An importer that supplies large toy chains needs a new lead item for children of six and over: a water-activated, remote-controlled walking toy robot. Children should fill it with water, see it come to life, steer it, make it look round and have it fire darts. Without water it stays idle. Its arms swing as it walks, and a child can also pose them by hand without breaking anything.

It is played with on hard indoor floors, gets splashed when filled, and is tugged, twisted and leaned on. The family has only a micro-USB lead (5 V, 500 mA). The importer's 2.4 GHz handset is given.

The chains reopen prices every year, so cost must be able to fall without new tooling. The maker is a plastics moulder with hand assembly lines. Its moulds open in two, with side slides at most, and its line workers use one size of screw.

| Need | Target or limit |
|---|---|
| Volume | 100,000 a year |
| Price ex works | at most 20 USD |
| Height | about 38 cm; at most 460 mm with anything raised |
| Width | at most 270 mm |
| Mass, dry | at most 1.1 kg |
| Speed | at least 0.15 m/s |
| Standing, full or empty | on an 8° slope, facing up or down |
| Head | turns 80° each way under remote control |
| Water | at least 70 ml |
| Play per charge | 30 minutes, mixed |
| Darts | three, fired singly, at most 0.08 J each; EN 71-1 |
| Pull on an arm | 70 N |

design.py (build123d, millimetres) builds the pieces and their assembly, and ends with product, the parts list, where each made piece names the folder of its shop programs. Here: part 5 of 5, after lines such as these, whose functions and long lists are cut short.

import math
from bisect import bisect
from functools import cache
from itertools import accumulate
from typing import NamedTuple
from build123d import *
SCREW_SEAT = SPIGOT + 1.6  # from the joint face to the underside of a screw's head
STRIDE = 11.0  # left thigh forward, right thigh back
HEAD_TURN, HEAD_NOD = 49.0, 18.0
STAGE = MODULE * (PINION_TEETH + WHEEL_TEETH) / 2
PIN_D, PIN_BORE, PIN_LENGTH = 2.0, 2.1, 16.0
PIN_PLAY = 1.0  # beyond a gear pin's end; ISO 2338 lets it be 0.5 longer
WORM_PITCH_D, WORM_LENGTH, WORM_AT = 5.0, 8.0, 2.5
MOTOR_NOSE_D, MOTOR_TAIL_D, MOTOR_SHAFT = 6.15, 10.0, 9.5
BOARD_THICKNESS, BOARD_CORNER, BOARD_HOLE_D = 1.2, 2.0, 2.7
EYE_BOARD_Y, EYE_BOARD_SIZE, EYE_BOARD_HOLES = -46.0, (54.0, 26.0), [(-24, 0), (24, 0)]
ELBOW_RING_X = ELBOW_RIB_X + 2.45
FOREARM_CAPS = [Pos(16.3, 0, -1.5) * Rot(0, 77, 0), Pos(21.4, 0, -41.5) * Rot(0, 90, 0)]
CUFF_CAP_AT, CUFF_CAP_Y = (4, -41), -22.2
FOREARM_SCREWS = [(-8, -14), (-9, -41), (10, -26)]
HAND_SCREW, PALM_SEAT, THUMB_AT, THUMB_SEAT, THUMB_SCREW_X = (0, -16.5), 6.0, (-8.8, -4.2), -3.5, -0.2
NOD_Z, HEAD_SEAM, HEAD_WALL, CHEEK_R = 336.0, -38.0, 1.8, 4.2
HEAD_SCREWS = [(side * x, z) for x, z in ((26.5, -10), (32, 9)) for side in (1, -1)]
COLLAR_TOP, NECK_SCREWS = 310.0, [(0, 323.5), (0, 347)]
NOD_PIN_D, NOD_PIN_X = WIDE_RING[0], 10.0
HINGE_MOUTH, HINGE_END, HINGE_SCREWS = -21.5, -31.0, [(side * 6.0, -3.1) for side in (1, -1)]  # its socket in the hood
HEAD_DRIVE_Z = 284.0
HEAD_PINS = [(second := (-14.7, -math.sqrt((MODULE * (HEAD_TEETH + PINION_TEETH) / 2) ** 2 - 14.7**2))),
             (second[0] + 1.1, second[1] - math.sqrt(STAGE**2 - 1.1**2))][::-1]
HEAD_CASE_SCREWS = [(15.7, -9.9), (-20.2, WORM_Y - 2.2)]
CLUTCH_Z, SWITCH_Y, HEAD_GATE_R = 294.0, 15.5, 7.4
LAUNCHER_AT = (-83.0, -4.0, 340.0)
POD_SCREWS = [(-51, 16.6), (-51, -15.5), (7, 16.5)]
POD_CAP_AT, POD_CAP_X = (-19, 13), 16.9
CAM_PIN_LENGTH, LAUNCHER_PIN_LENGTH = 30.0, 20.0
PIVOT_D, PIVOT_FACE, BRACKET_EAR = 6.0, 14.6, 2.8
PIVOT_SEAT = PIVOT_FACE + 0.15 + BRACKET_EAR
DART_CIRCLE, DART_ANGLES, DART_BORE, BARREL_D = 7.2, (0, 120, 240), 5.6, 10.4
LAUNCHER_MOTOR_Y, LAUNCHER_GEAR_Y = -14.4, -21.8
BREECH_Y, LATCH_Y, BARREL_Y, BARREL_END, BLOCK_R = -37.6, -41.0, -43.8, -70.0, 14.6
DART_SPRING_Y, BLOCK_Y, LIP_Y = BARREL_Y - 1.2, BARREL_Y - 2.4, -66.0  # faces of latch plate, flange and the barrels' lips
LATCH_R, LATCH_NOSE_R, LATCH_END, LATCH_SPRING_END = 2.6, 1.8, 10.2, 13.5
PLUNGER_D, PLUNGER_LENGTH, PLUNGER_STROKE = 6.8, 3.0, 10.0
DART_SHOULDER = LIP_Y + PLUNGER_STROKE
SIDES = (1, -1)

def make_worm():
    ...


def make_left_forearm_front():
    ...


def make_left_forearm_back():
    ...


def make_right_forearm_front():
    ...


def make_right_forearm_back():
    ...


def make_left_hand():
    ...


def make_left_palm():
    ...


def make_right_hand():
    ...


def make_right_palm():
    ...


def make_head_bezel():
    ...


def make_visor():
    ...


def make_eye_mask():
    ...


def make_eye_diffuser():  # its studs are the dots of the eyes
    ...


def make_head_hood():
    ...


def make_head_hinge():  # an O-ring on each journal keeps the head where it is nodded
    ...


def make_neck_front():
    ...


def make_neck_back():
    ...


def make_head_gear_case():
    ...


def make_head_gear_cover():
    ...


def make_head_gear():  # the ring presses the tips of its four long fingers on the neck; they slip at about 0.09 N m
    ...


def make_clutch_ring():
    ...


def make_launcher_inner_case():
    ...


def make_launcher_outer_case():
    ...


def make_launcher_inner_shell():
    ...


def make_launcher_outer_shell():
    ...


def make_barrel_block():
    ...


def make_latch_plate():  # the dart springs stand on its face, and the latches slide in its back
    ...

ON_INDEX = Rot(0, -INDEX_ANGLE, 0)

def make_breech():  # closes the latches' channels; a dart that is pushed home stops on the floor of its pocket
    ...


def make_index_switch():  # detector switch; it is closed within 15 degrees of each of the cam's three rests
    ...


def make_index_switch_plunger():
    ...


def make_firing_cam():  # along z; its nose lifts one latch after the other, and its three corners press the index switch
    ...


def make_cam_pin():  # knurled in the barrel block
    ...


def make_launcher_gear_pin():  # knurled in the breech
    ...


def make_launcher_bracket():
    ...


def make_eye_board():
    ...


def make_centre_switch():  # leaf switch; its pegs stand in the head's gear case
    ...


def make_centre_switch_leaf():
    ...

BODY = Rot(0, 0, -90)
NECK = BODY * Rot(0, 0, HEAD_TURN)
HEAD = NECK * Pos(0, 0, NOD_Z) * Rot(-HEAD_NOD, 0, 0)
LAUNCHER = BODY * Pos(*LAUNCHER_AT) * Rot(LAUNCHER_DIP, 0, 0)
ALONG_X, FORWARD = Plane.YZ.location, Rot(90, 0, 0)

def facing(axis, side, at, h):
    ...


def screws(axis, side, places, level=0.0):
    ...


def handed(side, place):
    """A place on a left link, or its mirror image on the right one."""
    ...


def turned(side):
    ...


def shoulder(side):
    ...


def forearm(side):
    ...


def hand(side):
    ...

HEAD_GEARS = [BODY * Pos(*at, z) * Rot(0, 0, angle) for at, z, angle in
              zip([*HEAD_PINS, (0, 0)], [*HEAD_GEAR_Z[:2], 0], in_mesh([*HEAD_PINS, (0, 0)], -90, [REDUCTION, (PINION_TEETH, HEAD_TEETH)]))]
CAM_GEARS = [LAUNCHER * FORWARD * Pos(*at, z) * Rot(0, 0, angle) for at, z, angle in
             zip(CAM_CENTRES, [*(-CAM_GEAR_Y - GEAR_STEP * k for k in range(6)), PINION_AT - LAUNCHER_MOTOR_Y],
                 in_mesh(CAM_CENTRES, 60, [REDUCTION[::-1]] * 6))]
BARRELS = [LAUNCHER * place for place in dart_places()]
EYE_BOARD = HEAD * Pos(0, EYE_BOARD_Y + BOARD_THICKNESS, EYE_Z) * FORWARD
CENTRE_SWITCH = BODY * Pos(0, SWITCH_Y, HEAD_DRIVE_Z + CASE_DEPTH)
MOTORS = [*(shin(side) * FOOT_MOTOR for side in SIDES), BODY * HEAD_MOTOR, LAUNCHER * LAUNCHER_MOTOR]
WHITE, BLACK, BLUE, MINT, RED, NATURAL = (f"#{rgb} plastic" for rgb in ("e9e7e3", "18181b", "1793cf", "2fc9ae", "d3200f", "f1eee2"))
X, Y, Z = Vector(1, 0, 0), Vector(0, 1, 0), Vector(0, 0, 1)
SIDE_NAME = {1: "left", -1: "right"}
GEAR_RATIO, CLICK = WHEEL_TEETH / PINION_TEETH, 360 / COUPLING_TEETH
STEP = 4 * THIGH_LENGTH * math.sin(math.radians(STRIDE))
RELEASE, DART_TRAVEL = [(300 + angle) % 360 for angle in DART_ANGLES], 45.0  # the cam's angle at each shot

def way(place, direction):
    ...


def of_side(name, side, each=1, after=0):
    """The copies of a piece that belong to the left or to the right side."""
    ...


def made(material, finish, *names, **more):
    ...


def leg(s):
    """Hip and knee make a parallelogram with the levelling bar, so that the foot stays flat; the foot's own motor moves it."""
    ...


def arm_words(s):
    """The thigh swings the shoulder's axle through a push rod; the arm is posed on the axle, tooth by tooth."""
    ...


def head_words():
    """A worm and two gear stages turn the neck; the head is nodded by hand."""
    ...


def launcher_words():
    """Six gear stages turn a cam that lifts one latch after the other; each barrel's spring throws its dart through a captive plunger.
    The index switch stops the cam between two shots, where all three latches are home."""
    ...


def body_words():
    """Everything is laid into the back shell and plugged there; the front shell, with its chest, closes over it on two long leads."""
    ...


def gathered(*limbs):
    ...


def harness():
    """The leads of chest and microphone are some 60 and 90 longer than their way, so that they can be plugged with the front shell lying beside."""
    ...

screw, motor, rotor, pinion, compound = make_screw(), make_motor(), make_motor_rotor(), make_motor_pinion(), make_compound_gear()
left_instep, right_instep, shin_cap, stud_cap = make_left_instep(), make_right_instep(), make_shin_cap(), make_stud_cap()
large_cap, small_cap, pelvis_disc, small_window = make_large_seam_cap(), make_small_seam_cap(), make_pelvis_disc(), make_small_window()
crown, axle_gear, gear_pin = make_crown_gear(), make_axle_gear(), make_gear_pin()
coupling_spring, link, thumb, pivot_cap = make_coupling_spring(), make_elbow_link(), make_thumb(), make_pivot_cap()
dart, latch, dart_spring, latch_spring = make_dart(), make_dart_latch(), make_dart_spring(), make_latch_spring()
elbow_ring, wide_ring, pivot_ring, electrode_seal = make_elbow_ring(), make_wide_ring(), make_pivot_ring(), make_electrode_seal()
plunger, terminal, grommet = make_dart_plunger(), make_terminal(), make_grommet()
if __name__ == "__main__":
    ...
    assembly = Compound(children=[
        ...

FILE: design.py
        *[shoulder(s) * turned(s) * link for s in SIDES],  # Elbow link
        *[forearm(s) * facing("x", k, (0, 0), k * ELBOW_RING_X) * elbow_ring for s in SIDES for k in SIDES],  # Elbow ring
        forearm(1) * make_left_forearm_front(),  # Left forearm front-1
        forearm(1) * make_left_forearm_back(),  # Left forearm back-1
        forearm(-1) * make_right_forearm_front(),  # Right forearm front-1
        forearm(-1) * make_right_forearm_back(),  # Right forearm back-1
        *[forearm(s) * handed(s, p) * screw for s in SIDES for p in screws("y", 1, FOREARM_SCREWS)],  # Forearm screw
        *[forearm(s) * handed(s, p) * Rot(0, 0, 90) * small_cap for s in SIDES for p in FOREARM_CAPS],  # Small seam cap
        *[forearm(s) * handed(s, Pos(CUFF_CAP_AT[0], CUFF_CAP_Y, CUFF_CAP_AT[1]) * FORWARD) * stud_cap for s in SIDES],  # Stud cap
        hand(1) * make_left_hand(),  # Left hand-1
        hand(1) * make_left_palm(),  # Left palm-1
        hand(-1) * make_right_hand(),  # Right hand-1
        hand(-1) * make_right_palm(),  # Right palm-1
        *[hand(s) * facing("x", -s, HAND_SCREW, s * PALM_SEAT) * screw for s in SIDES],  # Palm screw
        *[hand(s) * Pos(s * THUMB_SEAT, *THUMB_AT) * turned(s) * thumb for s in SIDES],  # Thumb
        *[hand(s) * facing("x", s, THUMB_AT, s * THUMB_SCREW_X) * screw for s in SIDES],  # Thumb screw
        *[hand(s) * Pos(0, 0, 1.95) * wide_ring for s in SIDES],  # Wrist ring
        BODY * make_head_gear_case(),  # Head gear case-1
        BODY * make_head_gear_cover(),  # Head gear cover-1
        *[BODY * p * screw for p in screws("z", -1, HEAD_CASE_SCREWS, HEAD_DRIVE_Z)],  # Head case screw
        MOTORS[2] * Pos(0, 0, WORM_AT) * Rot(0, 0, -15) * make_worm(),  # Worm-1
        *[p * compound for p in HEAD_GEARS[:2]],  # Compound gear
        *[BODY * Pos(*at, HEAD_DRIVE_Z + PIN_PLAY - PIN_LENGTH / 2) * gear_pin for at in HEAD_PINS],  # Gear pin
        HEAD_GEARS[2] * make_head_gear(),  # Head gear-1
        HEAD_GEARS[2] * Pos(0, 0, CLUTCH_Z) * make_clutch_ring(),  # Clutch ring-1
        CENTRE_SWITCH * make_centre_switch(),  # Centre switch-1
        CENTRE_SWITCH * make_centre_switch_leaf(),  # Centre switch leaf-1
        NECK * make_neck_front(),  # Neck front-1
        NECK * make_neck_back(),  # Neck back-1
        *[NECK * p * screw for p in screws("y", -1, NECK_SCREWS)],  # Neck screw
        HEAD * make_head_hinge(),  # Head hinge-1
        *[HEAD * facing("x", s, (0, 0), s * (NOD_PIN_X + 0.35)) * wide_ring for s in SIDES],  # Nod ring
        HEAD * make_head_hood(),  # Head hood-1
        *[HEAD * facing("y", -1, at, HINGE_END - SCREW_SEAT) * screw for at in HINGE_SCREWS],  # Hinge screw
        EYE_BOARD * make_eye_board(),  # Eye board-1
        *[EYE_BOARD * Pos(*at, BOARD_THICKNESS) * screw for at in EYE_BOARD_HOLES],  # Board screw
        HEAD * make_eye_diffuser(),  # Eye diffuser-1
        HEAD * make_eye_mask(),  # Eye mask-1
        HEAD * make_visor(),  # Visor-1
        HEAD * make_head_bezel(),  # Head bezel-1
        *[HEAD * p * screw for p in screws("y", 1, HEAD_SCREWS, HEAD_SEAM)],  # Head screw
        BODY * make_launcher_bracket(),  # Launcher bracket-1
        *[BODY * Pos(*LAUNCHER_AT) * turned(s) * ALONG_X * Pos(0, 0, PIVOT_SEAT) * pivot_cap for s in SIDES],  # Pivot cap
        *[LAUNCHER * facing("x", s, (0, 0), s * (PIVOT_FACE - 1)) * pivot_ring for s in SIDES],  # Pivot ring
        LAUNCHER * make_launcher_inner_shell(),  # Launcher inner shell-1
        LAUNCHER * make_launcher_outer_shell(),  # Launcher outer shell-1
        *[LAUNCHER * p * screw for p in screws("x", 1, POD_SCREWS)],  # Launcher screw
        *[LAUNCHER * facing("x", s, POD_CAP_AT, s * POD_CAP_X) * stud_cap for s in SIDES],  # Stud cap
        LAUNCHER * make_launcher_inner_case(),  # Launcher inner case-1
        LAUNCHER * make_launcher_outer_case(),  # Launcher outer case-1
        LAUNCHER * make_barrel_block(),  # Barrel block-1
        LAUNCHER * make_latch_plate(),  # Latch plate-1
        LAUNCHER * make_breech(),  # Breech-1
        LAUNCHER * ON_INDEX * make_index_switch(),  # Index switch-1
        LAUNCHER * ON_INDEX * make_index_switch_plunger(),  # Index switch plunger-1
        CAM_GEARS[0] * make_firing_cam(),  # Firing cam-1
        *[p * compound for p in CAM_GEARS[1:6]],  # Compound gear
        CAM_GEARS[6] * pinion,  # Motor pinion-3
        LAUNCHER * FORWARD * Pos(0, 0, MOTOR_SHAFT + 0.3 - LAUNCHER_MOTOR_Y) * make_cam_pin(),  # Cam pin-1
        LAUNCHER * FORWARD * Pos(0, STAGE, -LATCH_Y - 1 - LAUNCHER_PIN_LENGTH) * make_launcher_gear_pin(),  # Launcher gear pin-1
        *[p * latch for p in BARRELS],  # Dart latch
        *[p * Pos(LATCH_END, (LATCH_Y + BARREL_Y) / 2, 0) * ALONG_X * latch_spring for p in BARRELS],  # Latch spring
        *[p * Pos(DART_CIRCLE, DART_SPRING_Y, 0) * FORWARD * dart_spring for p in BARRELS],  # Dart spring
        *[p * Pos(DART_CIRCLE, DART_SHOULDER + PLUNGER_LENGTH, 0) * FORWARD * plunger for p in BARRELS],  # Dart plunger
        *[p * Pos(DART_CIRCLE, 0, 0) * dart for p in BARRELS],  # Dart
    ])

    product = {
        "name": "Water-activated remote-controlled walking toy robot",
        "yearly": 100000,
        "pieces": {
            **made("ABS", WHITE, "Body back", "Body front", "Chest plate", "Sensor panel", "Foot upper", "Thumb",
                   "Head hood", "Head bezel", "Launcher inner shell", "Launcher outer shell",
                   *(f"{side} {name}" for side in ("Left", "Right")
                     for name in ("outer thigh", "inner thigh", "outer shin", "inner shin", "sole", "shoulder front", "shoulder back",
                                  "forearm front", "forearm back", "hand", "palm"))),
            **made("ABS", BLACK, "Chest frame", "Neck front", "Neck back", "Knee block", "Elbow link", "Left instep",
                   "Right instep", "Launcher bracket", "Launcher inner case", "Launcher outer case", "Pivot cap",
                   "Eye mask", "Head hinge", "Free wheel", "Sensor shroud"),
            **made("ABS", BLUE, "Collar", "Thigh insert", "Large seam cap", "Small seam cap", "Stud cap", "Shin cap", "Pelvis disc", "Canister"),
            **made("ABS", MINT, "Knee disc", "Ankle disc"),
            **made("ABS", RED, "Power button", "Carrier", "Canister cap", "Barrel block"),
            **made("ABS", NATURAL, "Foot gear case", "Foot gear cover", "Head gear case", "Head gear cover", "Latch plate", "Breech",
                   "Drive wheel", "Battery strap"),
            **made("acetal (POM)", NATURAL, "Motor pinion", "Crown gear", "Compound gear", "Axle gear", "Head gear",
                   "Firing cam", "Dart latch", "Dart plunger", "Rocker", "Push rod", "Levelling bar",
                   "Shoulder axle", "Shoulder crank", "Slip coupling"),
            **made("PP", RED, "Dart"),
            **made("PC", "#0c0c10 plastic", "Large window", "Small window"),  # passes infrared
            **made("PC", "clear", "Visor"),
            **made("PC", "#ffffff plastic", "Eye diffuser"),
            **made("PC", "#b9cdf0 plastic", "Light guide"),
            **made("TPE", "#1c1c1c rubber", "Tyre"),
            **made("TPE", RED, "Red filler plug", folder="filler_plug"),
            **made("TPE", BLACK, "Black filler plug", folder="filler_plug"),
            **made("steel C45", "nickel", "Hip shaft", "Level pin"),
            **made("cold-heading steel C10C", "nickel", "Rear axle", "Front axle", "Cam pin", "Launcher gear pin"),
            **made("stainless steel 304", "stainless steel", "Electrode"),
            **made("spring steel", "steel", "Coupling spring", "Latch spring", "Dart spring"),
            **made("FR4", "#1d6b3a plastic", "Main board", "Chest board", "Eye board", "Charge board"),
            **{f"{name} screw": {"bought": "TAPPING 2.3x8"}
               for name in ("Body", "Plate", "Panel", "Board", "Carrier", "Canister", "Thumb", "Thigh", "Shin", "Sole",
                            "Foot case", "Crank", "Shoulder", "Forearm", "Palm", "Head case", "Neck", "Hinge", "Head", "Launcher", "Strap")},
            "Gear pin": {"bought": f"ISO2338 2x{PIN_LENGTH:g}"},
            "Motor": {"bought": "130-size DC motor 6 V 0.3 A with knurled shaft and suppression capacitor", "finish": "zinc steel",
                      "material": "steel", "grams": 12},
            "Motor rotor": {"bought": "130-size DC motor 6 V 0.3 A with knurled shaft and suppression capacitor", "finish": "copper",
                            "material": "steel", "grams": 5},
            "Worm": {"bought": "toy worm, module 0.5, 2 mm bore", "finish": NATURAL, "material": "acetal (POM)", "grams": 0.1},
            "Push nut": {"bought": "push-on washer for a 5 mm shaft, 10 mm across", "finish": "blackened steel", "material": "spring steel",
                         "grams": 0.1},
            "Clutch ring": {"bought": "spring band clip for 13 mm, 12 mm free", "finish": "blackened steel", "material": "spring steel",
                            "grams": 0.6},
            **{name: {"bought": f"O-ring {size}", "finish": "black rubber", "material": "rubber NBR", "grams": grams} for name, size, grams in (
                ("Cap seal", "27 x 2", 0.35), ("Electrode seal", "2 x 1.5", 0.02), ("Elbow ring", "4 x 1.5", 0.04),
                        ("Pivot ring", "6 x 1.5", 0.05), ("Wrist ring", "10 x 1.5", 0.08), ("Nod ring", "10 x 1.5", 0.08))},
            "Battery": {"bought": "Li-ion battery 7.4 V 0.5 Ah with protection and thermistor", "finish": "#2a62c9 plastic",
                        "material": "lithium cell", "grams": 32},
            "Battery pad": {"bought": "double-sided foam tape 22 x 36 x 1", "finish": "black foam", "material": "foam", "grams": 0.1},
            "Speaker": {"bought": "speaker 28 mm 8 ohm 0.5 W with waterproof mylar cone", "finish": BLACK, "material": "ABS", "grams": 5},
            "Terminal": {"bought": "crimp socket contact for a 2 mm pin", "finish": "nickel", "material": "brass", "grams": 0.2},
            "Grommet": {"bought": "rubber grommet for a 6 mm hole, 2 mm panel, 2 mm bore", "finish": "black rubber", "material": "rubber NBR",
                        "grams": 0.2},
            "Index switch": {"bought": "detector switch 5 V 10 mA", "finish": BLACK, "material": "PA6", "grams": 0.1},
            "Index switch plunger": {"bought": "detector switch 5 V 10 mA", "finish": BLACK, "material": "PA6", "grams": 0.01},
            "Microphone": {"bought": "electret microphone 6 mm", "finish": BLACK, "material": "aluminium", "grams": 0.3},
            "Power switch": {"bought": "tactile switch 6 x 6 x 5", "finish": BLACK, "material": "PA6", "grams": 0.2},
            "Power switch plunger": {"bought": "tactile switch 6 x 6 x 5", "finish": BLACK, "material": "PA6", "grams": 0.05},
            "Centre switch": {"bought": "leaf switch 12 V 0.1 A", "finish": BLACK, "material": "PA6", "grams": 0.4},
            "Centre switch leaf": {"bought": "leaf switch 12 V 0.1 A", "finish": "brass", "material": "phosphor bronze",
                                   "grams": 0.03, "flexible": True},
        },
        **gathered(leg(1), leg(-1), arm_words(1), arm_words(-1), head_words(), launcher_words(), body_words()),
        "rolls": {"along": way(BODY, -Y), "wheels": [[f"{SIDE_NAME[s]} {joint}", of_side(name, s, 2)[0]] for s in SIDES
                                                     for joint, name in (("wheels", "Tyre"), ("front wheels", "Free wheel"))]},
        # Supply: the 7.4 V 0.5 Ah battery feeds the main board (J1) through a 2 A resettable fuse. The charge board (J2) charges it from
        # USB 5 V with 0.2 A, up to 8.4 V; it reads the battery's own thermistor, and holds the motor bridges off while USB is plugged in.
        # The chest button is the stop: without the controller, it toggles a flip-flop whose MOSFET cuts both rails off; then under 5 uA flow.
        # 7.4 V rail, 1.2 A running: two TB6612 double bridges, 1.2 A a channel, for the left foot (J3), right foot (J4),
        # head (J5) and launcher (J6) motors, pulsed to a mean of 6 V: 0.3 A each; at 1.1 A, stalled, each trips its own 0.35 A resettable fuse.
        # 3.3 V rail, 0.35 A mean and 0.6 A peak from a 2 A step-down converter: controller, radio, sound memory, speaker amplifier (J7),
        # water electrodes (J8, J9), microphone and its amplifier (J10), head centre switch (J11), the launcher's index switch (J6),
        # eye board (J12), and chest board with gesture sensors, glow LEDs and button (J13).
        # The water gives no power: it closes a sensing circuit between a canister's two electrodes. There are no brakes or encoders.
        # Walking, the controller drives one foot at 0.2 m/s and the other at 0.12, in turn: they roll 2.5 and 1.5 steps while they pass.
        # The controller ramps the feet at 1 m/s2, well under the 1.6 that would lift the toes. The handset is an accessory, and is left out.
        "cables": harness(),
        "show": [{"light": True, "seconds": 0.2},
                 {"move": {"head turn": -HEAD_TURN, "head nod": -HEAD_NOD, "right shoulder": -4 * CLICK, "left hip": 2 * STRIDE,
                           "roll": 1.5 * STEP}, "seconds": 0.9},
                 {"move": {"left hip": 0, "roll": 4 * STEP}, "seconds": 0.7},
                 {"move": {"left hip": 2 * STRIDE, "roll": 5.5 * STEP, "head turn": -HEAD_TURN - 40}, "seconds": 0.7},
                 {"move": {"left hip": 0, "roll": 8 * STEP, "head turn": -HEAD_TURN + 20}, "seconds": 0.7},
                 {"move": {"roll": 10 * STEP, "head turn": -HEAD_TURN, "launcher tilt": 20, "right shoulder": 0, "left shoulder": 2 * CLICK,
                           "left elbow": 45, "left wrist": 60}, "seconds": 1.2},
                 *(step for dart in (2, 3, 1) for step in ({"move": {"firing cam": RELEASE[dart - 1]}, "seconds": 0.45},
                                                           {"move": {f"dart {dart}": DART_TRAVEL}, "seconds": 0.2})),
                 {"move": {"firing cam": 360}, "seconds": 0.3}],
        "spec": {"size": [None, 230, 390], "grams": 850, "volts": 7.4, "run_hours": 0.5},  # the mass is an estimate
    }
